Carers lift patients out of bed by hand many times a shift, and it ruins their backs. We need a full-body powered exoskeleton that a carer wears over working clothes. It should take the patient's weight off arms, back and legs, without hanging its own weight on the carer's shoulders. Carer and patient both touch it, so it must give softly and never jerk. Between lifts the carer walks unassisted from bed to bed with the suit on.

A second person or the bed takes half of a 60 kg patient; the suit takes the other half. The load must stay up if the power fails or someone presses stop, and the carer must then be able to set the patient down gently. Each suit is built to one wearer's measurements. It is used indoors in dry rooms. This is a premium product: safe behaviour matters more than cost.

| Item | Target or limit |
|---|---|
| Volume | 2 suits a year |
| Wearer (given) | 1.70 m tall; ankle 80, knee 445, hip 860, shoulder 1,360 mm above the floor; upper arm 280 mm |
| Load | 15 kg on each forearm, 200 mm from the elbow |
| Joint travel | knee and elbow at least 95°, hip at least 80° forward |
| Loaded lift from a 50° stoop | 40 s at most |
| Mass with batteries | 30 kg |
| Supply | 12 V, carried on the suit; 70 W with hips and knees driven together |
| Running time | 20 minutes |
| Width, arms at the sides | 1,100 mm, for ward doors |
| Setting down after a stop | 60 mm/s at most at the load |

---

**What one lift asks of each joint**

At the elbow, 15 kg at 200 mm is 29 N m. I rate the joint at 35 N m, which leaves some for the forearm's frame, with a peak of 41.

The hip depends on the stoop. At 50° the shoulder is 500 × sin 50° = 383 mm ahead of the hip, and the load hangs 200 mm further on. That makes 147 N × 0.58 m = 86 N m a side from the patient alone. I choose 70 N m rated and 85 peak, and leave the rest of a deep stoop to the wearer.

For the knee I make a rough allowance. With the thigh slanted 25°, the knee is 175 mm ahead of the hip. Half the patient's share and half the suit, 32 kg, then ask for 55 N m. I rate the knee at 50, with a peak of 71.

**Soft drive: air at low pressure**

A geared motor is the obvious choice. Turning 3,000 rpm into a hip's 7°/s takes about 2,600:1, which holds a load but locks the leg for walking. At 100:1 the leg swings, but the motor must hold 0.85 N m with current for as long as the patient is up.

Trapped air holds without current and gives softly. An air cylinder at 60 kPa on an 80 mm crank would need 1,060 N, so a 150 mm bore. Flat bags between hinged plates do the same work in a fan.

A 1 litre bottle at 6 bar would hold about enough air to raise both hips once, and quickly. I don't want 6 bar against a carer's body. Each driven joint gets three small 12 V diaphragm pumps of 6 l/min instead, and the suit is slow.

**Why a fan has nine bags**

A bag bulges as its plates open, and the bulge takes contact width. With three bags in the hip's 117° fan, each would have a tip radius of 47 mm, and a 155 mm cuff would keep only 7 mm of contact there. With nine, the radius is 19 mm and 96 mm remains. The contact is then about 139 cm² at a mean 107 mm from the pin: 60 kPa × 0.0139 m² × 0.107 m = 89 N m. I count on 85.

The bags are reinforced tourniquet cuffs rated 100 kPa, with a relief valve at 75. The plates between them are 1 mm aluminium, since equal pressure on both faces hardly bends them.

**Knees on two pins, with the fan behind**

Each knee has two pins 36 mm apart, coupled by toothed sectors of module 2, so each turns through half the bend. A single pin would be simpler. With two, the link between them always halves the angle, so it can carry the fan's pin 85 mm behind the knee and both ends of the fan open equally.

The end plates push rollers on thigh and shank with about 415 N (71 N m over 171 mm). With an outer rail alone, that push from the middle of the leg would twist it with 415 N × 85 mm = 35 N m. So there is a rail on each side, and a bow behind the thigh leads the inner half across.

**Hips: torque from behind the seat**

A fan on the hip's own axis would add 172 mm to each side of the suit. I hang it behind the waist and couple it by a rod and two 80 mm cranks, a parallelogram. At the 15° backward stop the rod's lever shrinks to 48 mm, so 85 N m means 1.8 kN. The crank pin carries that 4 mm from the rail's face: 7.2 N m on 10 mm diameter, 73 MPa.

The moving plate is a closed tube, 160 × 20 × 3 mm, because the rod pulls at one end only. A 15 mm hip pin runs in bushes on both sides of the thigh rail.

**Arms held from the outside**

A second bar inside the arm would need its upper pivot 167 mm from the body's middle, in the wearer's armpit. So each arm has one outer bar, and the load sits 54 mm beside it. The elbow's 14 mm pins clamp two cheeks into a stiff frame. Bush flanges of 26 mm take the tilt; 0.08 mm of end play over that width is 0.18°.

Six bags behind the upper arm, three on the forearm's tail and two thick ones between them drive the elbow. The shoulders turn, spread and swing freely. The arms hang 10° outward to pass hips and batteries.

**Two suits a year**

No mould or press tool would pay. Plates and toothed ends are laser-cut, bars sawn and drilled, pins turned and blocks milled; the switch and button boxes are sintered in nylon. At hips and knees, holes that share dowels are reamed together, as are the pin holes of each pair of cheeks at knees and elbows.

Rails are 7075-T6. Toothed ends and the cheeks of knees and elbows are 42CrMo4, the trunk's bars and the arms' shells 6061-T6, and the foot plates and thin fan plates 5052-H32. Pumps, valves, air bags, standard plain bushes, sensors, buckles and battery packs are bought.

**Stopping without dropping**

Exhaust valves are normally closed, so a stop or a dead battery traps the air. The elbow valves have a bore of only 1.5 mm. A guarded button, fed ahead of the stop relays, opens just those two. Hips and knees stay up until their bleed valves are opened by hand.

A hose that came off an elbow manifold would vent through a plain barb's 2.5 mm instead of 1.5, and the load would sink nearly three times as fast. So both ends of each elbow hose have a restrictor of 1 mm, in the barb, the Y leg or the bag's tube and not in the hose itself. Even with both ends venting, the load sinks more slowly than by the release, as 2 × 1² is less than 1.5². The restrictors slow the release by about 6%. The leg hoses have none, so a hip or knee would sink fast if one came off; they need hose-break valves that still let the carer walk.

The leg valves have a 6 mm bore for walking. They pass about 2 l/s at 10 kPa, and a hip sweeps about 1.4 litres per radian, so it can swing at 80°/s at most. An ordinary stride takes about 100°/s, so unless the vented bags stay flat, walking needs wider valves.

**Hoses, looms and building order**

Each manifold sits on the limb it serves or on the hip's moving plate, so no air line runs through the trunk. Nine hoses of 4 mm bore leave it. One loom crosses each shoulder; another runs down each spine bar to hip and thigh. The packs ride on the thighs and unplug there for charging.

The back frame is bolted up first. Then come hip fans, legs, arms, belts, hoses and looms, with the covers of the controller and the thighs' boards last. Pump units come off by their screws.

**Check against the brief**

- *Volume:* met; it takes drilling jigs and bending forms, but no mould or press tool.
- *Wearer:* met if the heights are taken in the suit's sandals, which with sole and foot plate lift the foot by 22 mm. With the arms 10° out, the pins on which they swing stand 9 mm above the middle of the shoulder beam. So the beam lies at 1,351 mm and the pins at the given 1,360. The button box under the left hand is 94 mm long; with 10 mm more it would strike the left thigh's board cover when the arm hangs straight. The rails don't adjust.
- *Load:* missed at the shoulders, at the hips in a deep stoop and at the knees in a deep squat. The elbows cover it on paper, though fully bent their peak needs about 67 kPa. At 50° the patient alone asks 86 N m of each hip against 85, and the suit's own trunk adds more. With knees bent 66° and ankles 16° the thigh slants 50°, where my knee allowance gives 100 N m against 71. The shoulders have no drive: with the upper arm upright, the wearer himself holds 147 N × 0.2 m = 29 N m at each, and more when he reaches forward. Each shoulder needs an air-bag drive that holds after a stop, at a cost in mass, width and running time, and the hips and knees need a higher peak; all three torques have to be worked out.
- *Travel:* met; elbow 110°, knee 110° with the hip bent 25°, and hip 90° with the arms held clear.
- *Lift time:* to be tested. I estimate 3°/s at a hip or knee under rated torque, so 17 s for the hips and 22 s for knees bent 66°, then about 10 s for the elbows: 32 s in all. The stoop asks more torque, so the time must be worked out again for the stronger joints.
- *Mass:* missed; the parts add up to about 34 kg. The shoulder drives add to that; would you accept a heavier suit?
- *Supply:* met on nominal figures; 12 pumps × 0.42 A × 12 V = 60 W, and 0.3 A for logic and relays adds 4. Fresh packs give more than 12 V, so it must be measured. Driving the elbows too takes 91 W for pumps.
- *Running time:* met on nominal capacity. With every pump and valve on, a side draws 4.7 A from 2.4 Ah, which lasts 30 minutes. A shoulder drive with an elbow's pumps and valve would add 1.6 A and leave 23 minutes, so the packs must then be tested under load.
- *Width:* about 1,000 mm over the elbow hoses; to be measured, as they bow freely, and again with the shoulder drives on.
- *Holding after a stop:* to be tested for leaks. There is no brake, and trapped air is springy.
- *Setting down:* missed in two cases, and otherwise to be tested; I estimate 12°/s, or 43 mm/s at the load, with the forearm level. Fully bent, the bags give 37 N m instead of 60, so a degree takes less air and the load may pass 60 mm/s; that speed, and a narrower valve to suit, have to be worked out. With both packs dead it is missed: the button needs power, so a helper must open the arms' bleed valves. After a full lift it is missed even with power: elbows alone could tip the patient off above the bed. The button must get a reserve battery and let hips and knees down before the elbows, at 60 mm/s at most at the load. The size of that battery and the bores that let the legs down so slowly have to be worked out. Meanwhile the shoulder drives must swing the arms forward as the trunk bows, so that the forearms stay level.
- *Walking, softness, and how much of the suit's weight the leg rails lead to the foot plates:* to be tested with wearers.

One weak spot remains. The hip fan's base sees an estimated 160 MPa at peak, close to what 5052-H32 bears. It needs thicker sheet, with yield at 1.5 times the stress under the hips' new peak.

The shoulder drives, the stronger knees, the stronger hips with their fan bases, the hose-break valves and the changed release are not in the model that follows. No suit may lift a patient until it has them and all the tests above are passed. Nor may one be handed over until you have accepted the mass.

design.py (build123d, millimetres) builds the pieces and their assembly, and ends with product, the parts list, where each made piece names the folder of its shop programs. Part 1 of 5:

FILE: design.py
"""Wearable power assist suit for carers: an open frame whose elbows, hips and knees are spread by fans of air bags."""

import math
from collections import defaultdict
from contextlib import contextmanager
from functools import cache

from build123d import *


# ---------------------------------------------------------------- skeleton
ANKLE_Z, KNEE_Z, HIP_Z, SHOULDER_Z = 80, 445, 860, 1351    # SHOULDER_Z: of the beam; the pins on which the arms swing stand 9 higher, at the wearer's shoulder
LEG_X = 120
TOE_OUT = 7
UPPER_ARM = 262                    # shoulder pin to upper elbow pin
TURN_X, TURN_Y = 170, 108          # upright shoulder pin
SPREAD_X = 222                     # fore-and-aft shoulder pin
ARM_X = 275                        # middle of the arm bars
SPREAD, ELBOW = 10, 42             # angles as the suit stands; on their stops the straight arms clear hips and batteries
ANKLE_RANGE, HIP_RANGE = (-25, 35), (-15, 90)
TURN_RANGE, SPREAD_RANGE, SWING_RANGE = (-10, 30), (SPREAD, SPREAD + 45), (-20, 80)
FLEXION = 110                      # travel of knees and elbows
ELBOW_REST = 12                    # angle of the frame when the wearer's arm is straight

# ---------------------------------------------------------------- pivots
PIN, PIN_HEAD, HEAD_T = 10, 14, 1.5
PRESS, PLAY, LEAD = 0.04, 0.04, 0.4                           # LEAD: the chamfer by which a pin or bush finds its hole
PIVOT_GRIP = 12
CLIP_PLAY, SHIM_T = 0.1, 0.5                                  # a shim of 0.1 to 1 is chosen for each stack of plates
FORK_PLAY = 0.6                                               # end play in the shoulder's forks
CLIPS = {10: (8, 16, 1), 8: (6, 12, 0.7), 5: (4, 9, 0.7)}    # DIN 6799 by shaft: groove, outside, thickness
PIVOT_SEAT, KNEE_FLANGE, ARM_FLANGE = 19, (23, 0.45), (26, 1)    # the bushes of the toothed ends: seat, and their flanges' diameter and thickness
ARM_PIN, ARM_PIN_HEAD, ARM_PIN_THREAD = 14, (20, 2.5), 10     # at elbows and shoulder swing
ARM_END_PLAY, ARM_PLAY = 0.08, 0.08                           # the flanges bear at 0.18 degrees of tilt, the bore only at 0.65
HIP_PIN, HIP_PIN_SEAT, HIP_COLLAR = 15, 20, (24, 1.4)
BUSH, HIP_BUSH, FLANGE_T = (PIN, 12, 8, 18), (HIP_PIN, 17, 9, 23), 1    # ISO 3547 flanged bushes: bore, outside, length, flange
BUSH_D, HIP_SEAT = BUSH[1], HIP_BUSH[1]
KNEE_DOWEL, DOWEL, HIP_DOWEL = 4, 5, 6                        # ISO 2338 m6
KNEE_DOWEL_SEAT, DOWEL_SEAT, HIP_DOWEL_SEAT = (d - 0.01 for d in (KNEE_DOWEL, DOWEL, HIP_DOWEL))    # M7
DOWELS = {10: KNEE_DOWEL, 14: DOWEL, 28: HIP_DOWEL, 40: DOWEL}    # by length
STOP_R, ANKLE_STOP_R, STOP_PLAY = 16, 36, 0.6
CLEAR = {3: 3.4, 4: 4.5, 5: 5.5, 6: 6.6}
WASHERS = {"Washer M5": (5.3, 10, 1), "Washer M6": (6.4, 12, 1.6), "Webbing washer": (4.3, 12, 1), "Fan washer": (8.4, 16, 1.6), "Fan spacer": (5.3, 10, 2),
           "Shim": (PIN, 16, SHIM_T), "Arm pin shim": (ARM_PIN + 0.1, 20, SHIM_T), "Arm pin washer": (6.4, 18, 1.6), "Hip fan spacer": (8.4, 12, 5)}    # ISO 7089 and 7093, DIN 988
FINE_PITCH = 1                                                # of the M8 and M10 air ports
BUTTON_HEADS = {3: (5.7, 1.65, 2), 4: (7.6, 2.2, 2.5), 5: (9.5, 2.75, 3), 6: (10.5, 3.3, 4)}    # ISO 7380: head, height, key

# ---------------------------------------------------------------- twin-pin joints
MODULE, TEETH, BACKLASH = 2, 18, 0.4
TWIN = MODULE * TEETH
HORN = (12, 16)                                               # the face that ends a limb's travel, from the pins' line; it shuts deep between the cheeks
SECTOR_T, CHEEK_T, CHEEK_R, CHEEK_W = 5, 3, 15, 50
CHEEK_BELLY = 16                                              # radius of the cheeks over teeth and horns
TANG_W, TANG_L, TANG_HOLES = 24, 75, (45, 65)
TANG_DOWELS = [(7, 42), (-7, 70)]
SENSOR_SCREWS = [(-6, 28), (6, 28)]
SENSOR_FOOT, SENSOR_GAP, SENSOR_H = (22, 34), 8, 17
POT_D, POT_SHAFT = 13, 3
COUPLING_D, COUPLING_L = 5, 5                                 # silicone tube between a pin and its potentiometer
SET_SCREW_L, SET_SCREW_Z = 6, (SENSOR_GAP + SENSOR_H) / 2     # holds a potentiometer at its zero
SENSOR_R = POT_D / 2 + SET_SCREW_L

# ---------------------------------------------------------------- legs; U is measured from the middle of the leg
SECTOR_U = 85.5
YOKE_U = SECTOR_U - PIVOT_GRIP / 2
RAIL_W, SHANK_T, THIGH_T = 30, 6, 8
SHANK_U, THIGH_U = SECTOR_U - (SECTOR_T + SHANK_T) / 2, SECTOR_U + (SECTOR_T + THIGH_T) / 2
LOWER_PIN_Z, UPPER_PIN_Z = KNEE_Z - TWIN / 2, KNEE_Z + TWIN / 2
STRUT_HOLES = (95, 135)
LIGHTENING_HOLES = (75, 115, 155)
BOW_R, BOW_W, BOW_H, BOW_Z, BOW_SCREWS = 76, 14, 20, 138, (22, 46)    # behind the thigh, above the upper knee pin
BAND_HOLE, CUFF_HOLES = 37, (55, 115)
SOLE_T, FOOT_T, FOOT_BEND, EAR_R = 2, 4, 5, 25
EAR_U = SHANK_U - SHANK_T / 2 - FLANGE_T - (FOOT_T + CLIP_PLAY) / 2
ANKLE_GRIP, ROD_GRIP = (rail + BUSH[2] + CLIP_PLAY for rail in (SHANK_T, THIGH_T))
HEEL, BALL, TOE = (0, 22, 44), (0, -130, 65), (0, -168, 48)        # circles round which the sole is drawn
TOE_STRAP_Y, TOE_STRAP_U, TOE_STRAP_H, ANKLE_STRAP_Z = -130, 57, 76, 35
WEBBING_T, STRAP_W = 1.5, 25
STRAP_END, CLAMP_T, STRAP_CLAMP, BELT_CLAMP, BELT_SCREWS = 18, 2, (24, 24), (18, 48), (-14, 14)    # webbing runs on so far past its screws, under a plate
CAM_L, CAM_STEP, CAM_GRIP = 34, 3, 10                         # cam buckle: length, rise from the fixed strap to the pulled one, hold on the fixed one
LAP_GAP = 0.4                                                 # where a band laps its own end, the hooks and loops fill so much
CUFF_T, CUFF_H, CUFF_Z, CUFF_FRONT = 3, 130, 327, 78
BINDING_T, BINDING_W = 1, 10                                  # the tape along a shin cuff's edges
THIGH_BAND_W, THIGH_BAND_DIP = 30, 12
SENSOR_BAND_Z, SENSOR_BAND_R = 690, 80                        # round the belly of the thigh's muscle

# ---------------------------------------------------------------- fans; a plate points along Y from its pin on X
BAGS, LEAF_T, LEAF_SHIFT, BAG_WALL = 9, 1, 1.3, 0.5
LEG_LEAF = dict(width=136, heel=28, root=45, tip=190, ear=8, pin=8, flange=9)    # the flanges run from heel to root, and the bags begin beyond them
ARM_LEAF = dict(width=94, heel=30, root=40, tip=155, ear=6, pin=5, flange=6)
BAG_FLATS = {"Knee": (165, 165), "Hip": (155, 160), "elbow": (100, 130), "middle": (130, 125)}    # width and length of the empty bags
LEAF_PLAY, CORD_OUT, CORD_HOLE = 0.2, 5, 4
KNEE_FAN_Y, KNEE_FAN = 85, 165                                # fan pin behind the knee, and the fan's angle
END_T, END_W, SLOT_OFFSET, ROLLER_R, ROLLER_D = 3, 155, 17, 178, 12
HIP_FAN_Y, HIP_FAN_Z, HIP_FAN_X, HIP_FAN = 173, 925, 106, 117
HIP_PLATE_T, HIP_BEND, HIP_WEB, HIP_BASE_W, HIP_OUTPUT_W = 5, 7.5, 14, 166, 172
HIP_BOX, HIP_BOX_WALL, HIP_ARM_T, WELD_LAND = (160, 20), 3, 5, 4       # the output plate's tube; WELD_LAND: how far lever and arm stand round it
FAN_BUSH = (LEG_LEAF["pin"] + PLAY, 10, 5.5, 15)                       # ISO 3547, with the bore that it has once pressed in
CRANK_R, CRANK_ANGLE, LINK_T = 80, -31, 6
ELBOW_BASE_T, ELBOW_WEB, ELBOW_BASE_W, ELBOW_BASE_SCREWS = 3, 8, 106, (18, 162)
UPPER_HINGE, LOWER_HINGE, FLAT_STEP = 10, 123, 2              # hinges above their elbow pins; angle of an empty bag
HALF_FANS = {"Upper": (6, 35, -1), "Lower": (3, 15, 0)}       # bags, their angle as the suit stands, and that of the first plate when they are empty
ELBOW_END_T, ELBOW_END_TIP, ELBOW_END_LEG = 2, 165, (62, 15)  # the stout last plate of a half fan; the end and the depth of its flanges
ELBOW_END_W, ELBOW_END_FACE = ELBOW_BASE_W + 2 * (ELBOW_END_T + 0.3), ELBOW_END_T - LEAF_T / 2
BAG_TAB, BAG_TAB_X = (38, 11, 6), (-22, 22)                   # width, and the lengths on the plate and on the bag
LOW_TUBE, HIGH_TUBE = (-35, 30, 90), (-35, 36, 126)           # tubes of the elbow's bags: angle, length, radius in the fan
FORKED_TUBE, THICK_TUBES = (-35, 16, 90), ((35, 12, 90), (35, 20, 126))
HIP_TUBE, END_TUBE = (55, 36, None), (15, 25, None)           # those of the legs leave the outer corner
KNEE_TUBES = (42, 42, None), (65, 35, None)                   # in turn
HOSE_D, HOSE_SEAT, Y_LEG = 6, 4, 30                           # Y_LEG: half the angle of a Y piece
BAG_TUBE, BAG_BORE, Y_STEM, TUBE_CLAMP = 5, 3, (3.2, 3.8, 9), (1, 4)    # stem: shank, barb and length; the clamp's place behind the mouth, and its width
RESTRICTOR, Y_BORE = (1, 4), 2                                # bore and length, at both ends of an elbow's hoses; bore of a Y piece's legs

# ---------------------------------------------------------------- trunk
WAIST_Y, WAIST_Z, WAIST_T, WAIST_H = 146, 985, 16, 60
HIP_T, HIP_GAP = 8, 12
THIGH_X = LEG_X + THIGH_U
WAIST_HALF = THIGH_X + THIGH_T / 2 + HIP_COLLAR[1] + CLIP_PLAY + FLANGE_T - HIP_GAP - HIP_T
HIP_SLANT, HIP_SCREWS, HIP_DOWELS = 40, (42, 66), (54, 79)
SIDE_SCREWS, SIDE_DOWELS = (-10, 10), (-23, 23)               # in the ends of the waist beam
HUB_R, EYE_R, HIP_STOP = 20, 13, (40, 50)                     # round the hip pin and the crank pin; the stop's face along the crank
WAIST_BOLTS, BASE_SCREWS, BELT_SCREW_X = (-20, 20), [(x, z) for x in (-65, 65) for z in (-14, 14)], 120
SPINE, SPINE_X, SPINE_TOP = 20, 60, 1460
SPINE_BACK = WAIST_Y - WAIST_T / 2
SPINE_FOOT = WAIST_Z - WAIST_H / 2
BEAM_H, BEAM_BOLTS = 32, (-9, 9)
FORK_T, BLOCK_W, BLOCK_FROM, BLOCK_TO, BLOCK_SCREWS = 3, 32, 20, 74, [(30, -8), (30, 8)]
BLOCK_H = BEAM_H + 2 * FLANGE_T + FORK_PLAY
SHOULDER_GRIP, SWING_GAP = BLOCK_H + 2 * FORK_T, SECTOR_T + 2 * ARM_FLANGE[1] + ARM_END_PLAY
SHOULDER_SCREWS, GUSSET_FROM = (38, 62), (36, 76)             # gussets: where they begin, from the two pins
ANGLE_BEND = 4
STRAP_BAR = (270, 12, 16)
STRAP_X = 105
BACK_PLATE, BACK_PLATE_Z = (180, 240, 3), 1295
CONTROLLER, CONTROLLER_Z, CONTROLLER_HOLES = (150, 110), 1368, [(x, y) for x in (-70, 70) for y in (-50, 50)]
COVER_T, COVER_W, COVER_H, COVER_D, COVER_SCREWS = 1.5, 170, 122, 62, [(x, y) for x in (-40, 40) for y in (-67, 67)]
COVER_PORT, COVER_PORTS = 6, [(-62, -y) for y in (12, 24, 36)]
BOX, BOX_Z, BOX_WALL, BOX_SCREWS = (180, 86, 50), 1492, 2.5, [(x, y) for x in (-83, 83) for y in (-36, 36)]
STOP_AT, SWITCH_AT = (30, 0), (-45, 0)
STOP_D, STOP_L, SWITCH_D, SWITCH_L, PANEL_NUT = 16, 28, 12, 22, 3
BELT_W, CHEST_Z, BLACK_BELT_Z, WAIST_BELT_Z = 50, 1262, 1135, 978
CHEST, RIBS, WAIST = (156, 130), (156, 122), (184, 120)       # half width and front of each belt
WAIST_PAD_Z, BACK_PAD_Z, PAD_T = 1060, 1250, 10

# ---------------------------------------------------------------- arms; X is measured outward from the arm bars
BAR_W, ARM_MIDDLE, FAN_X = 22, -54, -40                       # FAN_X: the square bar and the fans
ARM_BEND = 24                                                 # inside radius of shell and trough, next to the bars
SHELL_T, SHELL_BACK, SHELL_MIDDLE, SHELL_L, SHELL_SCREWS = 3, 69, 162, 160, (-55, 0, 55)
LINING_T, POCKET_T = 6, 1
ARM_BAND_W, ARM_BAND_DROP, ARM_STRAP_W = 50, 172, 38          # the sensor's band, and the load strap below it
ARM_STRAP_Z, ARM_STRAP_SCREW, ARM_STRAP_SLOT = SHELL_SCREWS[-1], 25, -103    # below the shell's middle; its screw behind the bar, and its slot
SHELL_EDGE, LINING_EDGE = -112, -100
TUBE, TUBE_WALL, TUBE_Y, TAIL, TUBE_FRONT = 20, 3, 100, 305, 335
TROUGH_T, TROUGH_MIDDLE, TROUGH_L, TROUGH_R = 3, 121, 206, 35
TROUGH_SIDE_HOLES, TROUGH_FLOOR_HOLES = (-82, -42, -20, 20, 42, 82), (-80, -25, 25, 80)
BAND_T, BAND_W, BAND_OFFSET, BAND_TOP = 2, 70, 62, 30
BAND_EAR, BAND_LAP, BAND_SCREW = 21, 12, 30                   # where the ears under the rear strap and the bands' inner ends lie; the screw's angle on the bend
HAND_FROM, HAND_TO, HAND_W, HAND_T, HAND_PAD_T, HAND_SCREWS = 226, 360, 76, 2, 20, (250, 320)
HAND_BOX, HAND_BOX_DEPTH, HAND_BOX_NOSE = (11, 69, 238, 332), 38, 20    # under the left hand's plate: its sides and ends, and the slope of its nose; it clears the thigh's stack cover
HAND_PANEL, HAND_BUTTONS, HAND_BOX_SCREWS = 46, {"Stop button": 298, "Release button": 264}, (245, 314)
PLUG_T, PLUG_L = 3, 10
FLAP_T, FLAP_EDGE, FLAP_LAP, FLAP_OUT = 1.5, 15, 30, 40       # the elbow's flap: its edge behind the side bar, and its lengths on the pad and beyond it

# ---------------------------------------------------------------- pump units; Z stands off the carrier, Y runs from pumps to manifold
PUMP_D, PUMP_L, PUMP_X, NOZZLE = 30, 65, (-30.5, 0, 30.5), 3.5
MANIFOLD, GALLERY_Y = (92, 22, 31), 8
END_PORT, VALVE_PORT, VALVE_D = 8, 10, 20
VALVE_BORES = {"Exhaust valve": 6, "Elbow exhaust valve": 1.5}    # wide for walking; narrow, so that a loaded arm can only sink
BARB_PITCH, VALVE_X, MANIFOLD_SCREWS = 9, 12, [(-39, 16), (39, 16)]
BARB_X = [BARB_PITCH * (k - BAGS // 2) for k in range(BAGS)]
BARB_L, BARB_HEX, SPOUT_Z, VALVE_L, TRANSDUCER_L = 12, 7, 8, 32, 24
KNEE_SPOUTS = (75, 40, 40, 138, 138, 138, 138, 138, 138)      # from straight up toward the back, the rearmost first
CARRIER_T, PUMP_COVER_T, PUMP_PAD_T = 3, 1, 1.2
DRIVER, DRIVER_Y, BOARD_T = (80, 50), -107, 1.6
DRIVER_HOLES = [(x, y) for x in (-36, 36) for y in (-21, 21)]
UNIT_STANDOFFS = [(x, DRIVER_Y + y) for x, y in DRIVER_HOLES]
STANDOFF_D, STANDOFF_L, SPACERS, HIP_BOARD_Z = 4.2, 10, (20, 35), 10
ARM_UNIT, ARM_CARRIER_SCREWS = (20, 90), (56, 190)            # behind and below the shoulder pin
THIGH_UNIT, THIGH_CARRIER_TOP = (56, 570), 797                # behind the rail and above the floor
KEY_WAY = 12                                                  # lets the cross rod's screw through
HIP_UNIT = 180                                                # from the fan pin
BATTERY, BATTERY_Y, BATTERY_PAD_T = (116, 87, 24), -185, 3    # two rows of five sub-C cells, 23 x 43, in a shrink sleeve
BATTERY_STRAP_W, BATTERY_STRAPS = 20, (-32, 16)
COVER_SIDE = MANIFOLD[0] / 2 + 3.7                            # middle of a lead that is taped to a pump cover

# ---------------------------------------------------------------- where the looms are tied
TIE_HOLE, TIE_BRIDGE = 4.5, 6                                 # hole for a tie, and its middle from the edge
ARM_TIES, THIGH_TIES = (32, -73), (-8, -62)                   # along the pump units
MOUNT, MOUNT_H = 13, 4                                        # adhesive tie mount
BEAM_TIE, SPINE_TIES, HIP_TIE = 132, (1198, 1065), (125, 46.5)
FOREARM_TIES = (-5, TROUGH_MIDDLE, 200)                       # along the square bar, from the lower elbow pin
BOX_HOLE = (-15, 20)

# ---------------------------------------------------------------- sockets of the boards: reference, middle of the pins, turn
VOLTS, PUMP_AMPS, VALVE_AMPS = 12, 0.42, 0.3
LOOM_PINS = ("VP", "GND", "PUMP", "VALVE", "+3V3", "AGND", "ANGLE", "MUSCLE", "PRESSURE", "SWING")
HAND_PINS = ("STOP_LINK", "COIL", "RELEASE_FEED", "RELEASE")
DRIVER_SOCKETS = {"loom": ("J1", 0, -19, 0), **{f"pump {k + 1}": (f"J{k + 2}", 24 * (k - 1), 19, 0) for k in range(len(PUMP_X))}, "valve": ("J5", 34, 7, 90),
                  "pressure": ("J6", -34, 7, 90), "angle": ("J7", -23, -19, 0), "muscle": ("J8", 23, -19, 0), "swing": ("J9", -34, -7, 90)}
FUSE_SOCKETS = {"battery": ("J1", -27, 0, 90), "feed": ("J2", 25, 0, 90)}
SIDE_SOCKETS = {"elbow": (65.5, 30), "hip": (65.5, 0), "knee": (65.5, -30), "feed": (44, -46), "angle": (52, 8), "muscle": (52, -6), "switch": (51, 46)}
CONTROLLER_SOCKETS = {(side, name): (f"J{k + 1 + len(SIDE_SOCKETS) * (side < 0)}", -side * x, y, 0 if name in ("feed", "switch") else -side * 90)
                      for side in (1, -1) for k, (name, (x, y)) in enumerate(SIDE_SOCKETS.items())}
CONTROLLER_SOCKETS[1, "hand"] = ("J16", -52, 26, -90)


# ================================================================ sketch helpers
def polar(r, angle, x=0, y=0):
    return x + r * math.cos(math.radians(angle)), y + r * math.sin(math.radians(angle))


def belt(*wheels):
    """The outline of a belt laid anticlockwise round circles (x, y, r); r is 0 at a corner and negative in a hollow."""
    pairs = list(zip(wheels, wheels[1:] + wheels[:1]))
    normals = [math.degrees(math.atan2(b[1] - a[1], b[0] - a[0]) - math.acos((a[2] - b[2]) / math.dist(a[:2], b[:2]))) for a, b in pairs]
    with BuildSketch() as face:
        with BuildLine():
            for k, (a, b) in enumerate(pairs):
                Line(polar(a[2], normals[k], *a[:2]), polar(b[2], normals[k], *b[:2]))
                if a[2]:
                    wrap = (normals[k] - normals[k - 1]) % 360 - 360 * (a[2] < 0)
                    ThreePointArc(*[polar(a[2], normals[k - 1] + wrap * part, *a[:2]) for part in (0, 0.5, 1)])
        make_face()
    return face.sketch


def band(thickness, *wheels):
    """The edge view of a sheet whose middle starts at a point, runs round circles (x, y, r) and ends at a point."""
    ends = []
    for a, b in (wheels[:2], wheels[-2:]):
        normal = math.degrees(math.atan2(b[1] - a[1], b[0] - a[0]) - math.acos((a[2] - b[2]) / math.dist(a[:2], b[:2])))
        ends.append([(*polar(side * thickness / 2, normal, *(b if ends else a)[:2]), 0) for side in (1, -1)])
    bends = wheels[1:-1]
    return belt(ends[0][0], *[(x, y, r + thickness / 2) for x, y, r in bends], *ends[1],
                *[(x, y, thickness / 2 - r) for x, y, r in reversed(bends)], ends[0][1])


def strip(thickness, *corners):
    """The edge view of a bent sheet whose middle runs through corners (x, y, inside radius)."""
    points = [Vector(*c[:2]) for c in corners]
    ways = [(b - a).normalized() for a, b in zip(points, points[1:])]
    lefts = [Vector(-w.Y, w.X) for w in ways]
    bends = []
    for k, corner in enumerate(corners[1:-1]):
        radius = math.copysign(corner[2] + thickness / 2, ways[k].cross(ways[k + 1]).Z)
        centre = points[k + 1] + (lefts[k] + lefts[k + 1]) * (radius / (1 + lefts[k].dot(lefts[k + 1])))
        bends.append((centre.X, centre.Y, radius))
    return band(thickness, (*corners[0], 0), *bends, (*corners[-1], 0))


def rounded_box(x0, x1, y0, y1, r):
    return belt((x0 + r, y0 + r, r), (x1 - r, y0 + r, r), (x1 - r, y1 - r, r), (x0 + r, y1 - r, r))


def stop_slot(start, end, pin=DOWEL, radius=STOP_R):
    """The curved slot in which a stop pin travels from one angle to another."""
    spare = math.degrees(STOP_PLAY / 2 / radius)
    with BuildSketch() as slot:
        SlotArc(Edge.make_three_point_arc(*[polar(radius, a) for a in (start + spare, (start + end) / 2, end - spare)]), pin + STOP_PLAY)
    return slot.sketch


def mouths(piece, *diameters):
    """The rims of a piece's holes of these diameters."""
    return piece.edges().filter_by(GeomType.CIRCLE).filter_by(lambda rim: rim.is_closed and round(2 * rim.radius, 2) in diameters)


def sector(leading, rest=0, bent=None):
    """The toothed end of a link that runs up Y and folds toward +X; its horns meet its mate's when it has turned by rest and by bent."""
    pitch_r, pressure = TWIN / 2, math.radians(20)
    base_r, tip_r, root_r = pitch_r * math.cos(pressure), pitch_r + MODULE, pitch_r - 1.25 * MODULE
    involute = lambda a: math.tan(a) - a
    half = lambda r: math.degrees((math.pi * MODULE - BACKLASH) / (4 * pitch_r) + involute(pressure) - involute(math.acos(base_r / r)))
    flank = lambda side: [polar(r, side * half(r)) for r in (base_r, pitch_r + MODULE / 5, tip_r)]
    with BuildSketch() as tooth:
        with BuildLine():
            Polyline(flank(-1)[0], polar(root_r - 1, -half(base_r)), polar(root_r - 1, half(base_r)), flank(1)[0])
            ThreePointArc(*flank(-1))
            ThreePointArc(*flank(1))
            Line(flank(-1)[2], flank(1)[2])
        make_face()
    step = 360 / TEETH
    horn = belt((-HORN[1], 1 - pitch_r, 1), (-HORN[0], -pitch_r, 0), (0, 0, 0), (3 - root_r, 0, 2.5))
    with BuildSketch() as end:
        Circle(root_r)
        with PolarLocations(0, 6, rest - 90 - step * (1 if leading else 0.5), 6 * step):
            add(tooth.sketch)
        add(horn, rotation=rest)
        if bent:
            add(horn.mirror(Plane.YZ), rotation=bent)
    return end.sketch


def channel(width, thickness, web, leg, radius=None):
    """The section of a U whose web's middle lies at height web and whose legs end at height leg."""
    x, r = (width - thickness) / 2, radius or thickness
    return strip(thickness, (-x, leg), (-x, web, r), (x, web, r), (x, leg))


def across(y):
    """A sketch plane with X across and Z upward, from which an extrusion runs toward smaller Y."""
    return Plane.XZ.offset(-y)


def ribbon(rows):
    """Sections of a soft band through rows (point, the way its face looks, width, thickness)."""
    points = [Vector(row[0]) for row in rows]
    sections = []
    for k, (_, face, width, thickness) in enumerate(rows):
        along = (points[min(k + 1, len(rows) - 1)] - points[max(k - 1, 0)]).normalized()
        with BuildSketch(Plane(points[k], x_dir=along.cross(Vector(face)), z_dir=along)) as section:
            SlotOverall(width, thickness)
        sections.append(section.sketch.face())
    return sections


# ================================================================ pivots
def headed_pin(d, grip, land, tail=2, sensed=False):
    """A pin along Z with its head under z = 0, a press land next to the head and an E-clip groove after the grip and a shim."""
    groove_d, _, clip_t = CLIPS[d]
    r, head, groove = (d - PLAY) / 2, d / 2 + (PIN_HEAD - PIN) / 2, grip + SHIM_T + CLIP_PLAY
    after = groove + clip_t + 0.05
    seat = [((d + PRESS) / 2, 0), ((d + PRESS) / 2, land - 0.3), (r, land)]
    with BuildPart() as pin:
        with BuildSketch(Plane.XZ):
            Polygon((0, -HEAD_T), (head - 0.4, -HEAD_T), (head, 0.4 - HEAD_T), (head, 0), *seat, (r, groove), (groove_d / 2, groove),
                    (groove_d / 2, after), (r, after), (r, after + tail - 0.5), (r - 0.5, after + tail), (0, after + tail), align=None)
        revolve(axis=Axis.Z)
        if sensed:
            with Locations((0, 0, after + tail)):
                Hole(COUPLING_D / 2, COUPLING_L + 1)
    return pin.part


@cache
def make_pivot_pin():
    return headed_pin(PIN, PIVOT_GRIP, land=CHEEK_T, sensed=True)


@cache
def make_crank_pin():
    return headed_pin(PIN, ROD_GRIP, land=THIGH_T)


@cache
def make_ankle_pin():
    """Two are pressed into each shank rail: one is the ankle's pivot, the other its stop."""
    return headed_pin(PIN, ANKLE_GRIP, land=SHANK_T)


HIP_JOURNAL, HIP_PIN_L = HIP_T + FLANGE_T + CLIP_PLAY, 2 * HIP_T + HIP_GAP + 7    # from the inner face of the waist's side plate


@cache
def make_hip_pin():
    """Pressed into the thigh rail up to its collar; the seat's shoulder and the collar run between the flanges of the two bushes."""
    r, seat, collar = (HIP_PIN - PLAY) / 2, (HIP_PIN_SEAT + PRESS) / 2, HIP_COLLAR[0] / 2
    outer = HIP_T + HIP_GAP - FLANGE_T - CLIP_PLAY
    inner = outer - HIP_COLLAR[1]
    with BuildPart() as pin:
        with BuildSketch(Plane.XZ):
            Polygon((0, 0), (r - 0.5, 0), (r, 0.5), (r, HIP_JOURNAL), (seat - LEAD, HIP_JOURNAL), (seat, HIP_JOURNAL + LEAD), (seat, inner), (collar, inner), (collar, outer),
                    (r, outer), (r, HIP_PIN_L - 0.5), (r - 0.5, HIP_PIN_L), (0, HIP_PIN_L), align=None)
        revolve(axis=Axis.Z)
        with Locations((0, 0, HIP_PIN_L)):
            Hole(COUPLING_D / 2, COUPLING_L + 1)
    return pin.part


def sector_bush(bore, flange, shank):
    """Pressed into a toothed end up to its flange."""
    r, (d, face) = (PIVOT_SEAT + PRESS) / 2, flange
    with BuildPart() as bush:
        with BuildSketch(Plane.XZ):
            Polygon((0, 0), (d / 2, 0), (d / 2, face), (r, face), (r, face + shank - LEAD), (r - LEAD, face + shank), (0, face + shank), align=None)
        revolve(axis=Axis.Z)
        Hole(bore / 2)
    return bush.part


@cache
def make_pivot_bush():
    """One is pressed in from each side of an arm bar; their flanges run on the cheeks and take the arm's tilt."""
    return sector_bush(ARM_PIN, ARM_FLANGE, SECTOR_T / 2 - 0.1)


@cache
def make_knee_bush():
    """Ends clear of the yoke: a knee's two sides run on their flanges alone, and the shims take up what the leg's width scatters."""
    return sector_bush(PIN, KNEE_FLANGE, SECTOR_T)


@cache
def make_arm_pin():
    """Pressed into the outer cheek until its head, which lies under z = 0, meets a shim that is chosen to give the end play. A screw clamps the inner cheek on its shoulder."""
    (head, high), seat, r, spigot = ARM_PIN_HEAD, (ARM_PIN + PRESS) / 2, (ARM_PIN - ARM_PLAY) / 2, (PIN - PLAY) / 2
    land = SHIM_T + CHEEK_T
    shoulder = land + SWING_GAP
    tip = shoulder + CHEEK_T - 0.2
    with BuildPart() as pin:
        with BuildSketch(Plane.XZ):
            Polygon((0, -high), (head / 2 - LEAD, -high), (head / 2, LEAD - high), (head / 2, 0), (seat, 0), (seat, land - 0.3), (r, land), (r, shoulder),
                    (spigot, shoulder), (spigot, tip - LEAD), (spigot - LEAD, tip), (0, tip), align=None)
        revolve(axis=Axis.Z)
        with Locations((0, 0, tip)):
            Hole(6 / 2, ARM_PIN_THREAD)
            Hole(COUPLING_D / 2)
    return pin.part


@cache
def make_shoulder_pin():
    return headed_pin(PIN, SHOULDER_GRIP, land=FORK_T)


@cache
def make_knee_fan_pin():
    """Screwed between the two yokes, which it ties together."""
    with BuildPart() as pin:
        Cylinder(LEG_LEAF["pin"] / 2, 2 * YOKE_U)
        chamfer(pin.edges().filter_by(GeomType.CIRCLE), 0.3)
        with Locations(*[Plane((0, 0, end * YOKE_U), z_dir=(0, 0, end)) for end in (1, -1)]):
            Hole(5 / 2, 10)
            Hole(4.2 / 2, 13)
    return pin.part


def clipped_pin(d, grip, tail=3):
    """Drawn bar along Z with an E-clip groove at each end of the grip, and noses that pick up the plates one by one."""
    groove_d, _, clip_t = CLIPS[d]
    r, groove = d / 2, grip / 2 + CLIP_PLAY
    after = groove + clip_t + 0.05
    with BuildPart() as pin:
        with BuildSketch(Plane.XZ):
            Polygon((0, 0), (r, 0), (r, groove), (groove_d / 2, groove), (groove_d / 2, after), (r, after), (r, after + 1), (r - 1, after + tail), (0, after + tail), align=None)
        revolve(axis=Axis.Z)
        mirror(about=Plane.XY)
    return pin.part


HIP_PIN_GRIP = HIP_ARM_T + HIP_OUTPUT_W + THIGH_T


@cache
def make_hip_fan_pin():
    """Friction keeps it still in the base, and the output's bushes turn on it."""
    return clipped_pin(LEG_LEAF["pin"], HIP_PIN_GRIP)


@cache
def make_elbow_fan_pin():
    return clipped_pin(ARM_LEAF["pin"], ELBOW_END_W)


def belly(side):
    """The two circles round which one side of a cheek covers the teeth and the horns."""
    return [(side * (CHEEK_W / 2 - CHEEK_BELLY), side * y, CHEEK_BELLY) for y in (-6, 6)]


def cheek_plate(hole):
    """So broad that a finger finds no gap that shuts."""
    with BuildPart() as cheek:
        extrude(belt((0, TWIN / 2, CHEEK_R), *belly(-1), (0, -TWIN / 2, CHEEK_R), *belly(1)), amount=CHEEK_T / 2, both=True)
        with GridLocations(0, TWIN, 1, 2):
            Hole(hole / 2)
        chamfer(mouths(cheek, hole), LEAD)
    return cheek.part


@cache
def make_cheek_plate():
    return cheek_plate(PIN)


@cache
def make_outer_elbow_cheek():
    return cheek_plate(ARM_PIN)


@cache
def make_sensor_bracket():
    """Carries a potentiometer over the end of a pin."""
    with BuildPart() as bracket:
        with BuildSketch():
            add(belt((0, 0, SENSOR_R), (TANG_W / 2 - 4, SENSOR_FOOT[1] - 4, 4), (4 - TANG_W / 2, SENSOR_FOOT[1] - 4, 4)))
        extrude(amount=SENSOR_H)
        with Locations((0, SENSOR_FOOT[0], 0)):
            Box(2 * TANG_W, 2 * TANG_W, SENSOR_GAP, align=(Align.CENTER, Align.MAX, Align.MIN), mode=Mode.SUBTRACT)
        Hole(POT_D / 2)
        with Locations(*SENSOR_SCREWS):
            Hole(CLEAR[3] / 2)
        with Locations(Plane((0, -SENSOR_R, SET_SCREW_Z), z_dir=(0, -1, 0))):
            Hole(3 / 2, SENSOR_R)
    return bracket.part


# ================================================================ fans
def leaf_blade(half, start, tip):
    """The flat of a fan's plate, with the eye for the tape."""
    with BuildSketch() as blade:
        add(belt((-half, start, 0), (half, start, 0), (half - 10, tip - 10, 10), (15, tip + 6, -6), (0, tip + CORD_OUT - 2, 8), (-15, tip + 6, -6), (10 - half, tip - 10, 10)))
        with Locations((0, tip + CORD_OUT)):
            Circle(CORD_HOLE / 2, mode=Mode.SUBTRACT)
    return blade.sketch


def fan_plate(width, heel, root, tip, ear, pin, flange):
    """A thin leaf with one ear folded up and one down, so that the leaves nest on their pin; where the bags lie it is flat, and they may overhang it."""
    x, fold = (width - LEAF_T) / 2, 1.5 * LEAF_T
    with BuildPart() as leaf:
        with BuildSketch(across(root - 2)):
            add(strip(LEAF_T, (-x, flange), (-x, 0, LEAF_T), (x, 0, LEAF_T), (x, -flange)))
        extrude(amount=root - 2 - heel)
        extrude(leaf_blade(x - fold, heel, tip), amount=LEAF_T / 2, both=True)
        for side in (1, -1):
            with BuildSketch(Plane((-side * x, 0, 0), x_dir=(0, 1, 0), z_dir=(side, 0, 0))):
                add(belt((0, 0, ear), (heel - 2, fold, 0), (heel, fold, 0), (heel, flange, 0)))
                Circle((pin + LEAF_PLAY) / 2, mode=Mode.SUBTRACT)
            extrude(amount=LEAF_T / 2, both=True)
    return leaf.part


@cache
def make_leg_fan_plate():
    return fan_plate(**LEG_LEAF)


@cache
def make_elbow_fan_plate():
    return fan_plate(**ARM_LEAF)


@cache
def make_elbow_end_plate():
    """Takes the thick bag's push on its +Z face. Its flanges turn away from that bag, and its ears lie outside those of the base."""
    t, root, (end, leg) = ELBOW_END_T, ARM_LEAF["root"], ELBOW_END_LEG
    web, x, flat, fold = ELBOW_END_FACE - t / 2, (ELBOW_END_W - t) / 2, ELBOW_END_W / 2 - 2 * t, ELBOW_END_FACE - 2 * t
    with BuildPart() as plate:
        with BuildSketch(across(end)):
            add(channel(ELBOW_END_W, t, web, -leg))
        extrude(amount=end - root)
        with BuildSketch(Plane.XY.offset(web)):
            add(belt((-flat, root, 0), (flat, root, 0), (flat - 10, ELBOW_END_TIP - 10, 10), (10 - flat, ELBOW_END_TIP - 10, 10)))
            with Locations((0, ARM_LEAF["tip"] + CORD_OUT)):
                Circle(CORD_HOLE / 2, mode=Mode.SUBTRACT)
        extrude(amount=t / 2, both=True)
        with BuildSketch(Plane.YZ.offset(x), Plane.YZ.offset(-x)):
            add(belt((0, 0, ARM_LEAF["ear"] + 1), (root, -leg, 0), (root, fold, 0), (root - 3, fold, 0)))
            Circle((ARM_LEAF["pin"] + LEAF_PLAY) / 2, mode=Mode.SUBTRACT)
        extrude(amount=t / 2, both=True)
    return plate.part


@cache
def make_bag_tab():
    """Sewn to a thick bag's outer edge and stuck behind the end plate's tip, so that the bag can't be squeezed out toward the hinges."""
    (width, back, front), t = BAG_TAB, WEBBING_T
    y, z = ELBOW_END_TIP + 1.5 * t, -(LEAF_T + t) / 2
    with BuildPart() as tab:
        with BuildSketch(Plane.YZ):
            add(strip(t, (ELBOW_END_TIP - back, z), (y, z, t), (y, ELBOW_END_FACE + front)))
        extrude(amount=width / 2, both=True)
    return tab.part


def bag_edge(flat, y, r):
    """The middle of a bag's rounded side, where its radius is r; the cloth that goes round it is taken off the width."""
    return Vector((flat - math.pi * r) / 2, y)


def pillow(root, tip, flat, inset=0):
    """An inflated cushion between two circles (y, r), flat in the middle and round at the sides."""
    start, end = bag_edge(flat, *root), bag_edge(flat, *tip)
    side = Plane(start, x_dir=end - start, z_dir=(end - start).cross(Vector(0, 0, 1)))
    outline = belt((0, 0, root[1] - inset), ((end - start).length, 0, tip[1] - inset))
    with BuildPart() as cushion:
        with BuildSketch(side):
            add(outline)
        extrude(amount=flat, dir=(-1, 0, 0))
        with BuildSketch(side):
            add(outline)
            split(bisect_by=Plane.XZ, keep=Keep.BOTTOM)
        revolve(axis=Axis(start, end - start), revolution_arc=180)
        split(bisect_by=Plane.YZ)
        mirror(about=Plane.YZ)
    return cushion.part


def bag_mouth(root, tip, flat, tube):
    """The end of a bag's tube, which leaves its +X side, and its distance from where the tube begins."""
    angle, length, radius = tube
    y = radius or tip[0]
    r = root[1] + (tip[1] - root[1]) * (y - root[0]) / (tip[0] - root[0])
    return Plane(bag_edge(flat, y, r), x_dir=polar(1, angle + 90), z_dir=polar(1, angle)).offset(r + length), r + length


@cache
def make_air_bag(name):
    *sizes, _ = BAG_SIZES[name]
    mouth, reach = bag_mouth(*BAG_SIZES[name])
    with BuildPart() as bag:
        add(pillow(*sizes))
        with BuildSketch(mouth):
            Circle(BAG_TUBE / 2)
        extrude(amount=-reach)
        add(pillow(*sizes, BAG_WALL), mode=Mode.SUBTRACT)
        with BuildSketch(mouth):
            Circle(BAG_BORE / 2)
        extrude(amount=-reach, mode=Mode.SUBTRACT)
    return bag.part


def wedge_sizes(kind, leaf, step, tube, web=-LEAF_T / 2):
    """Of the bag between two plates that stand step degrees apart; one of them may lie web behind the pin."""
    rise, extra = math.sin(math.radians(step / 2)), (web - LEAF_T / 2) / 2
    root, tip = (leaf["root"] + 1 + extra) / (1 - rise), (leaf["tip"] - extra) / (1 + rise)
    return (root, root * rise + extra), (tip, tip * rise + extra), BAG_FLATS[kind][0], tube


UPPER_FAN, LOWER_FAN = (angle for _, angle, _ in HALF_FANS.values())
KNEE_STEP, HIP_STEP, ELBOW_STEPS = KNEE_FAN / BAGS, HIP_FAN / BAGS, {half: angle / count for half, (count, angle, _) in HALF_FANS.items()}
UPPER_HINGE_Y = SHELL_BACK + ELBOW_BASE_T + ELBOW_WEB
LOWER_HINGE_Y = TUBE_Y - TUBE / 2 - ELBOW_BASE_T - ELBOW_WEB
UPPER_HINGE_AT = Vector(UPPER_HINGE_Y, UPPER_HINGE).rotate(Axis.Z, ELBOW / 2) + (0, TWIN / 2)     # both seen from the elbow's cheeks
LOWER_HINGE_AT = Vector(LOWER_HINGE_Y, LOWER_HINGE).rotate(Axis.Z, -ELBOW / 2) - (0, TWIN / 2)
MIDDLE_GAP, MIDDLE_SLIP, _ = (LOWER_HINGE_AT - UPPER_HINGE_AT).rotate(Axis.Z, UPPER_FAN - ELBOW / 2)
MIDDLE_ANGLE = math.radians(UPPER_FAN + LOWER_FAN - ELBOW)     # between the two plates that face each other
APEX = {half: reach - ELBOW_END_FACE / math.tan(MIDDLE_ANGLE / 2)    # where their faces would meet, from each hinge
        for half, reach in (("Upper", MIDDLE_SLIP + MIDDLE_GAP / math.tan(MIDDLE_ANGLE)), ("Lower", MIDDLE_GAP / math.sin(MIDDLE_ANGLE)))}
MIDDLE_STEP = math.degrees(MIDDLE_ANGLE) / 2
# Neighbours have their tubes at different places, so that the hoses pass each other when a fan is shut.
BAG_SIZES = {
    "Knee low-tube air bag": wedge_sizes("Knee", LEG_LEAF, KNEE_STEP, KNEE_TUBES[0]),
    "Knee air bag": wedge_sizes("Knee", LEG_LEAF, KNEE_STEP, KNEE_TUBES[1]),
    "Knee end air bag": wedge_sizes("Knee", LEG_LEAF, KNEE_STEP, END_TUBE),
    "Hip air bag": wedge_sizes("Hip", LEG_LEAF, HIP_STEP, HIP_TUBE),
    "Hip end air bag": wedge_sizes("Hip", LEG_LEAF, HIP_STEP, END_TUBE, HIP_WEB),
    "Hip top air bag": wedge_sizes("Hip", LEG_LEAF, HIP_STEP, END_TUBE),
    **{f"{half} elbow {kind}": wedge_sizes("elbow", ARM_LEAF, angle, *more) for half, angle in ELBOW_STEPS.items()
       for kind, more in (("air bag", [HIGH_TUBE]), ("low-tube air bag", [LOW_TUBE]), ("end air bag", [FORKED_TUBE, ELBOW_WEB]))},
    # Each thick bag lies on the end plate of its half fan, and the two bear on each other; their Y runs from the apex back toward the hinges.
    **{f"{half} elbow middle air bag": wedge_sizes("middle", dict(root=APEX[half] - ELBOW_END_TIP - WEBBING_T - 1, tip=APEX[half] - ARM_LEAF["root"]), MIDDLE_STEP,
                                                   (angle, length, APEX[half] - radius), LEAF_T / 2) for half, (angle, length, radius) in zip(HALF_FANS, THICK_TUBES)},
}


@cache
def make_knee_end_plate():
    """Closes the knee's fan; the rollers of thigh or shank run in its slots."""
    face, x, tip, start, leg = -LEAF_T / 2, (END_W - END_T) / 2, LEG_LEAF["tip"] + 12, 80, 29
    fold, flat = face + 2 * END_T, END_W / 2 - 2 * END_T
    with BuildPart() as plate:
        with BuildSketch(across(tip)):
            add(channel(END_W, END_T, face + END_T / 2, leg))
        extrude(amount=tip - start)
        with BuildSketch(Plane.XY.offset(face)):
            add(rounded_box(13 - flat, flat - 13, LEG_LEAF["root"], start + 10, 5))
        extrude(amount=END_T)
        with BuildSketch(Plane.YZ.offset(x), Plane.YZ.offset(-x)):
            add(belt((0, 0, LEG_LEAF["ear"] + 1), (start - 3, fold, 0), (start, fold, 0), (start, leg, 0)))
        extrude(amount=END_T / 2, both=True)
        with BuildSketch(Plane.YZ):
            Circle((LEG_LEAF["pin"] + LEAF_PLAY) / 2)
            with Locations((ROLLER_R - 36, SLOT_OFFSET)):
                SlotCenterToCenter(84, ROLLER_D + 0.4)
        extrude(amount=END_W, both=True, mode=Mode.SUBTRACT)
        with Locations((0, LEG_LEAF["tip"] + CORD_OUT)):
            Hole(CORD_HOLE / 2)
    return plate.part


@cache
def make_hip_fan_base():
    """Hangs from the waist beam and holds the hip fan's pin. Its outer flange takes the pull rod's force, so the screws stand next to the flanges, which clear the empty bags."""
    web, top, tip, leg = -HIP_WEB - HIP_PLATE_T / 2, HIP_FAN_Z - WAIST_Z - WAIST_H / 2, LEG_LEAF["tip"] + 12, 13
    flat = HIP_BASE_W / 2 - HIP_PLATE_T - HIP_BEND
    with BuildPart() as base:
        with BuildSketch(across(135)):
            add(channel(HIP_BASE_W, HIP_PLATE_T, web, leg, HIP_BEND))
        extrude(amount=135 - top)
        with BuildSketch(Plane.XY.offset(web)):
            add(rounded_box(-flat, flat, 100, tip, 10))
        extrude(amount=HIP_PLATE_T / 2, both=True)
        extrude(rounded_box(-46, 46, top + 14, LEG_LEAF["root"] - 7, 12), amount=2 * web, mode=Mode.SUBTRACT)
        with Locations(Plane.YZ):
            Hole((LEG_LEAF["pin"] + LEAF_PLAY) / 2)
        with Locations(*[(x, HIP_FAN_Z - WAIST_Z + z) for x, z in BASE_SCREWS]):
            Hole(CLEAR[6] / 2)
        with Locations((0, LEG_LEAF["tip"] + CORD_OUT)):
            Hole(CLEAR[4] / 2)
    return base.part


BOX_FROM, BOX_TO, BOX_FACE, BOX_BACK = LEG_LEAF["root"], LEG_LEAF["root"] + HIP_BOX[0], -LEAF_T / 2, HIP_BOX[1] - LEAF_T / 2


@cache
def make_hip_output_plate():
    """The hip fan's moving plate: a flat tube, which brings the torque to the lever without twisting. The pump unit stands on its back."""
    with BuildPart() as plate:
        with BuildSketch(Plane.YZ):
            with Locations(((BOX_FROM + BOX_TO) / 2, (BOX_FACE + BOX_BACK) / 2)):
                Rectangle(*HIP_BOX)
                Rectangle(*[size - 2 * HIP_BOX_WALL for size in HIP_BOX], mode=Mode.SUBTRACT)
        extrude(amount=HIP_OUTPUT_W / 2, both=True)
        with Locations(*[(x, HIP_UNIT + y, BOX_BACK) for x, y in (*MANIFOLD_SCREWS, *UNIT_STANDOFFS)]):
            Hole(3 / 2, HIP_BOX_WALL)
        with Locations(Plane((0, LEG_LEAF["tip"] + CORD_OUT, BOX_FACE), z_dir=(0, 0, -1))):
            Hole(CORD_HOLE / 2, HIP_BOX_WALL)
    return plate.part


LEVER_AT = polar(CRANK_R, CRANK_ANGLE - (HIP_FAN - 90))


@cache
def make_hip_lever():
    """TIG-welded over the tube's outer end. It is as long as the thigh's crank and as thick, and leads the pull rod's 1800 N straight to the fan's pin."""
    with BuildPart() as lever:
        with BuildSketch():
            add(belt((0, 0, EYE_R), (*LEVER_AT, EYE_R), (125, BOX_FACE - WELD_LAND - 40, -40), *[(y, z, WELD_LAND) for y, z in ((BOX_TO, BOX_FACE), (BOX_TO, BOX_BACK), (BOX_FROM, BOX_BACK))]))
            add(belt((27, -14, 5), (43, -40, 5), (62, -14, 5)), mode=Mode.SUBTRACT)
        extrude(amount=THIGH_T / 2, both=True)
        Hole(FAN_BUSH[1] / 2)
        with Locations(LEVER_AT):
            Hole(PIN / 2)
        chamfer(mouths(lever, PIN), LEAD)
    return lever.part


@cache
def make_hip_output_arm():
    """TIG-welded to the tube's inner end, which it leaves partly open for the tape's knot."""
    with BuildPart() as arm:
        extrude(belt((0, 0, 11), *[(y, z, WELD_LAND) for y, z in ((BOX_FROM + 55, BOX_FACE), (BOX_FROM + 55, BOX_BACK), (BOX_FROM, BOX_BACK))]), amount=HIP_ARM_T / 2, both=True)
        Hole(FAN_BUSH[1] / 2)
        chamfer(mouths(arm, FAN_BUSH[1]), LEAD)
    return arm.part


@cache
def make_elbow_fan_base():
    """Its flanges run on past the first screw, and so carry the hinge's pull to it."""
    t, start, end = ELBOW_BASE_T, -10, ELBOW_BASE_SCREWS[0] + 10
    web, x, flat = -ELBOW_WEB - t / 2, (ELBOW_BASE_W - t) / 2, ELBOW_BASE_W / 2 - 2 * t
    with BuildPart() as base:
        with BuildSketch(across(end)):
            add(channel(ELBOW_BASE_W, t, web, 3))
        extrude(amount=end - start)
        with BuildSketch(Plane.YZ.offset(x), Plane.YZ.offset(-x)):
            add(rounded_box(start, end, -3, 7, 4))
        extrude(amount=t / 2, both=True)
        with BuildSketch(Plane.XY.offset(web)):
            add(rounded_box(-flat, flat, start + 2, ELBOW_BASE_SCREWS[1] + 10, 10))
        extrude(amount=t / 2, both=True)
        with Locations(Plane.YZ):
            Hole((ARM_LEAF["pin"] + LEAF_PLAY) / 2)
        with Locations(*[(0, y) for y in ELBOW_BASE_SCREWS]):
            Hole(CLEAR[4] / 2)
    return base.part


# ================================================================ legs
def foot_outline():
    return belt(HEEL, BALL, TOE, BALL)

def foot_plate(side):
    """Its origin lies on the floor under the ankle; the slots in its ears end the ankle's travel."""
    level, sweep = SOLE_T + FOOT_T / 2, [90 + a for a in ANKLE_RANGE]
    crown = [(*polar(ANKLE_STOP_R, a), 13) for a in (sweep[0], sum(sweep) / 2, sweep[1])]
    with BuildPart() as plate:
        with BuildSketch(across(EAR_R)):
            add(channel(2 * EAR_U + FOOT_T, FOOT_T, level, ANKLE_Z, FOOT_BEND))
        extrude(amount=2 * EAR_R)
        with BuildSketch(Plane.YZ.offset(EAR_U), Plane.YZ.offset(-EAR_U)):
            with Locations((0, ANKLE_Z)):
                add(belt((0, 0, EAR_R), *crown))
                add(stop_slot(*sweep, PIN, ANKLE_STOP_R), mode=Mode.SUBTRACT)
        extrude(amount=FOOT_T / 2, both=True)
        with BuildSketch(Plane.XY.offset(level).rotated((0, 0, side * TOE_OUT))):
            add(foot_outline())
            with Locations((-TOE_STRAP_U, TOE_STRAP_Y), (TOE_STRAP_U, TOE_STRAP_Y)):
                SlotCenterToCenter(STRAP_W + 1, FOOT_T, rotation=90, mode=Mode.SUBTRACT)
        extrude(amount=FOOT_T / 2, both=True)
        for z, d in ((ANKLE_Z, BUSH_D), (ANKLE_STRAP_Z, 4)):
            with Locations(Plane.YZ.location * Pos(0, z)):
                Hole(d / 2)
        chamfer(mouths(plate, BUSH_D).filter_by(lambda rim: abs(rim.arc_center.X) > EAR_U), LEAD)
    return plate.part


@cache
def make_left_foot_plate():
    return foot_plate(1)


@cache
def make_right_foot_plate():
    return foot_plate(-1)


@cache
def make_sole():
    """Its wings bear the foot plate next to the ankle's ears; the toe strap lies in its window."""
    wing = EAR_U - FOOT_T / 2 - FOOT_BEND - 2
    with BuildPart() as sole:
        with BuildSketch():
            add(foot_outline())
            add(rounded_box(-wing, wing, -15, 15, 5))
            with Locations((0, TOE_STRAP_Y)):
                RectangleRounded(2 * TOE_STRAP_U + FOOT_T, STRAP_W + 3, 2, mode=Mode.SUBTRACT)
        extrude(amount=SOLE_T)
    return sole.part


@cache
def make_sandal():
    """A sports sandal with a rubber toe cap; its origin lies under the ankle."""
    tread, rows = 16, [(62, 18, 40), (48, 33, 56), (10, 40, 66), (-50, 44, 68), (-130, 50, 44), (-180, 43, 36), (-206, 20, 18)]    # y, half width, height
    with BuildPart() as upper:
        for wall, mode in ((0, Mode.ADD), (4, Mode.SUBTRACT)):
            for y, half, high in rows:
                with BuildSketch(across(y - wall * (y == rows[0][0]) + wall * (y == rows[-1][0]))):
                    Ellipse(half - wall, high - wall)
            loft(mode=mode)
        split(bisect_by=Plane.XY.offset(-2))
        with BuildSketch(Plane.XY.offset(30)):
            add(belt((0, 14, 50), (0, -50, 24)))
            with Locations((0, -104)):
                SlotOverall(60, 16)
        extrude(amount=60, mode=Mode.SUBTRACT)
        with BuildSketch(Plane.YZ):
            with Locations((-22, 16), (-58, 18), (-90, 15), (-160, 14)):
                SlotOverall(24, 11, rotation=110)
        extrude(amount=60, both=True, mode=Mode.SUBTRACT)
    with BuildPart() as sandal:
        extrude(belt((0, 22, 43), (0, -130, 54), (0, -166, 46), (0, -130, 54)), amount=tread)
        fillet(sandal.edges().group_by(Axis.Z)[-1], 2)
        with Locations((0, 0, tread)):
            add(upper.part)
    return sandal.part


def webbing(width, thickness, *corners):
    """A strap that is width wide along Y, and whose middle runs through corners (x, z, inside radius)."""
    with BuildPart() as strap:
        with BuildSketch(across(0)):
            add(strip(thickness, *corners))
        extrude(amount=width / 2, both=True)
    return strap.part


def screwed(strap, heights=(0,)):
    """A strap with its screw holes, which run along X."""
    with BuildPart() as end:
        add(strap)
        with Locations(*[Plane.YZ.location * Pos(y, 0) for y in heights]):
            Hole(CLEAR[4] / 2, LEG_X)
    return end.part


ANKLE_STRAP_U, ANKLE_STRAP_L, ANKLE_STRAP_LEAN = EAR_U - (FOOT_T + WEBBING_T) / 2, 110, 40


@cache
def make_ankle_strap():
    """Runs from the inner ear through the cam buckle, and ends in the tail by which it is pulled tight."""
    return screwed(webbing(STRAP_W, WEBBING_T, (-ANKLE_STRAP_U, -STRAP_END), (-ANKLE_STRAP_U, ANKLE_STRAP_L, 50), (50, ANKLE_STRAP_L)))


@cache
def make_ankle_buckle_strap():
    low = ANKLE_STRAP_L - CAM_STEP
    return screwed(webbing(STRAP_W, WEBBING_T, (ANKLE_STRAP_U, -STRAP_END), (ANKLE_STRAP_U, low, 50), (CAM_L / 2 - CAM_GRIP, low)))


@cache
def make_toe_strap():
    """From its cam buckle down through the outer slot, under the foot plate, up and through the buckle to its loose tail."""
    x, floor, low = TOE_STRAP_U, SOLE_T - WEBBING_T / 2, TOE_STRAP_H - CAM_STEP
    return webbing(STRAP_W, WEBBING_T, (CAM_L / 2 - CAM_GRIP, low), (x, low, 22), (x, floor, WEBBING_T), (-x, floor, WEBBING_T), (-x, TOE_STRAP_H, 24), (105, TOE_STRAP_H))


def clamp_plate(size, heights):
    """Squeezes the whole end of a strap, so that no pull comes on its screw holes."""
    with BuildPart() as plate:
        with BuildSketch():
            RectangleRounded(*size, 3)
        extrude(amount=CLAMP_T)
        with Locations(*[(0, y) for y in heights]):
            Hole(CLEAR[4] / 2)
    return plate.part


@cache
def make_strap_clamp():
    return clamp_plate(STRAP_CLAMP, [0])


@cache
def make_belt_clamp():
    return clamp_plate(BELT_CLAMP, BELT_SCREWS)


def rail_holes(pin, way):
    """Screw holes of a rail for its sector and strut, counted from the knee pin."""
    return [(0, pin + way * h) for h in (*TANG_HOLES, *STRUT_HOLES)]


def rail_dowels(pin, way):
    """They are reamed through rail and sector together, and carry the knee's torque."""
    return [(x, pin + way * h) for x, h in TANG_DOWELS]


@cache
def make_shank_rail():
    pin, side = LOWER_PIN_Z - ANKLE_Z, RAIL_W / 2
    with BuildPart() as rail:
        extrude(belt((0, 0, EAR_R - 2), (side + 20, 32, -20), (side - 3, pin - 25, 3), (3 - side, pin - 25, 3), (-side - 20, 32, -20)), amount=SHANK_T / 2, both=True)
        with Locations((0, 0), (0, ANKLE_STOP_R)):
            Hole(PIN / 2)
        with Locations(*rail_holes(pin, -1), *[(0, pin - h) for h in sorted({*LIGHTENING_HOLES, *CUFF_HOLES})]):
            Hole(CLEAR[5] / 2)
        with Locations(*rail_dowels(pin, -1)):
            Hole(KNEE_DOWEL_SEAT / 2)
        chamfer(mouths(rail, PIN), LEAD)
    return rail.part


@cache
def make_thigh_rail():
    """From the hip pin down; the lug at its back is the crank of the hip's pull rod."""
    pin, side = UPPER_PIN_Z - HIP_Z, RAIL_W / 2
    end = pin + SENSOR_FOOT[1] + 2
    with BuildPart() as rail:
        with BuildSketch():
            add(belt((0, 0, HUB_R), (-side - 20, -32, -20), (3 - side, end + 3, 3), (side - 3, end + 3, 3), (side + 20, -72, -20), (*polar(CRANK_R, CRANK_ANGLE), EYE_R)))
        extrude(amount=THIGH_T / 2, both=True)
        Hole(HIP_PIN_SEAT / 2)
        with Locations(polar(CRANK_R, CRANK_ANGLE)):
            Hole(PIN / 2)
        with Locations(*rail_holes(pin, 1), *[(0, pin + h) for h in LIGHTENING_HOLES]):
            Hole(CLEAR[5] / 2)
        with Locations((0, THIGH_CARRIER_TOP - HIP_Z)):
            Hole(5 / 2)
        with Locations(*rail_dowels(pin, 1)):
            Hole(KNEE_DOWEL_SEAT / 2)
        chamfer(mouths(rail, PIN, HIP_PIN_SEAT), LEAD)
    return rail.part


@cache
def make_inner_thigh_rail():
    with BuildPart() as rail:
        extrude(rounded_box(-TANG_W / 2, TANG_W / 2, SENSOR_FOOT[1] + 2, STRUT_HOLES[1] + 14, 4), amount=THIGH_T / 2, both=True)
        with Locations(*rail_holes(0, 1)):
            Hole(CLEAR[5] / 2)
        with Locations(*rail_dowels(0, 1)):
            Hole(KNEE_DOWEL_SEAT / 2)
    return rail.part


def knee_sector(leading, cuff_hole):
    with BuildPart() as gear:
        with BuildSketch():
            add(sector(leading))
            add(rounded_box(-TANG_W / 2, TANG_W / 2, 0, TANG_L, 3))
        extrude(amount=SECTOR_T / 2, both=True)
        Hole(PIVOT_SEAT / 2)
        chamfer(mouths(gear, PIVOT_SEAT), LEAD)
        with Locations(*[(0, h) for h in TANG_HOLES]):
            Hole(5 / 2)
        with Locations(*TANG_DOWELS):
            Hole(KNEE_DOWEL_SEAT / 2)
        with Locations((0, cuff_hole)):
            Hole(4 / 2)
        if leading:
            with Locations(*SENSOR_SCREWS):
                Hole(3 / 2)
    return gear.part


@cache
def make_thigh_sector():
    return knee_sector(True, BAND_HOLE)


@cache
def make_shank_sector():
    return knee_sector(False, CUFF_HOLES[0])


@cache
def make_knee_yoke():
    """The cheek next to the knee, drawn out behind to carry the fan's pin."""
    with BuildPart() as yoke:
        extrude(belt((0, TWIN / 2, CHEEK_R), *belly(-1), (0, -TWIN / 2, CHEEK_R), (CHEEK_R + 14, -21, -10), (KNEE_FAN_Y, 0, 10), (CHEEK_R + 14, 21, -10)), amount=CHEEK_T / 2, both=True)
        with GridLocations(0, TWIN, 1, 2):
            Hole(PIN / 2)
        with Locations((KNEE_FAN_Y, 0)):
            Hole(CLEAR[5] / 2)
        chamfer(mouths(yoke, PIN), LEAD)
    return yoke.part


ROLLER_AT = Vector(ROLLER_R, SLOT_OFFSET).rotate(Axis.Z, KNEE_FAN / 2) + (KNEE_FAN_Y, -TWIN / 2)    # from a knee pin
ROD_D, ROD_END, ROD_HALF, ROLLER_L = 10, 8, SECTOR_U - SECTOR_T / 2, 11


@cache
def make_knee_strut():
    """Takes the fan's push from a cross rod into a rail."""
    with BuildPart() as strut:
        extrude(belt((0, STRUT_HOLES[0], 11), (ROLLER_AT.X, ROLLER_AT.Y, 9), (0, STRUT_HOLES[1], 11)), amount=SECTOR_T / 2, both=True)
        with Locations(*[(y, BOW_Z) for y in BOW_SCREWS]):
            Hole(CLEAR[6] / 2)
        with Locations(*[(0, h) for h in STRUT_HOLES]):
            Hole(5 / 2)
        with Locations((0, CUFF_HOLES[1])):
            Hole(4 / 2)
        with Locations(ROLLER_AT):
            Hole(CLEAR[5] / 2)
    return strut.part


@cache
def make_thigh_bow():
    """The thigh's back rest; it leads the inner strut's half of the knee's torque into the outer rail."""
    front, back = BOW_SCREWS[0] - 7, BOW_SCREWS[1] + 7
    with BuildPart() as bow:
        with BuildSketch():
            Circle(BOW_R + BOW_W)
            add(rounded_box(-ROD_HALF, ROD_HALF, 0, back, 2))
            Circle(BOW_R, mode=Mode.SUBTRACT)
            add(rounded_box(-ROD_HALF, ROD_HALF, front, 2 * BOW_R, 2), mode=Mode.INTERSECT)
        extrude(amount=BOW_H / 2, both=True)
        with Locations(*[Plane((side * ROD_HALF, y, 0), z_dir=(side, 0, 0)) for side in (1, -1) for y in BOW_SCREWS]):
            Hole(6 / 2, ROD_HALF / 2)
    return bow.part
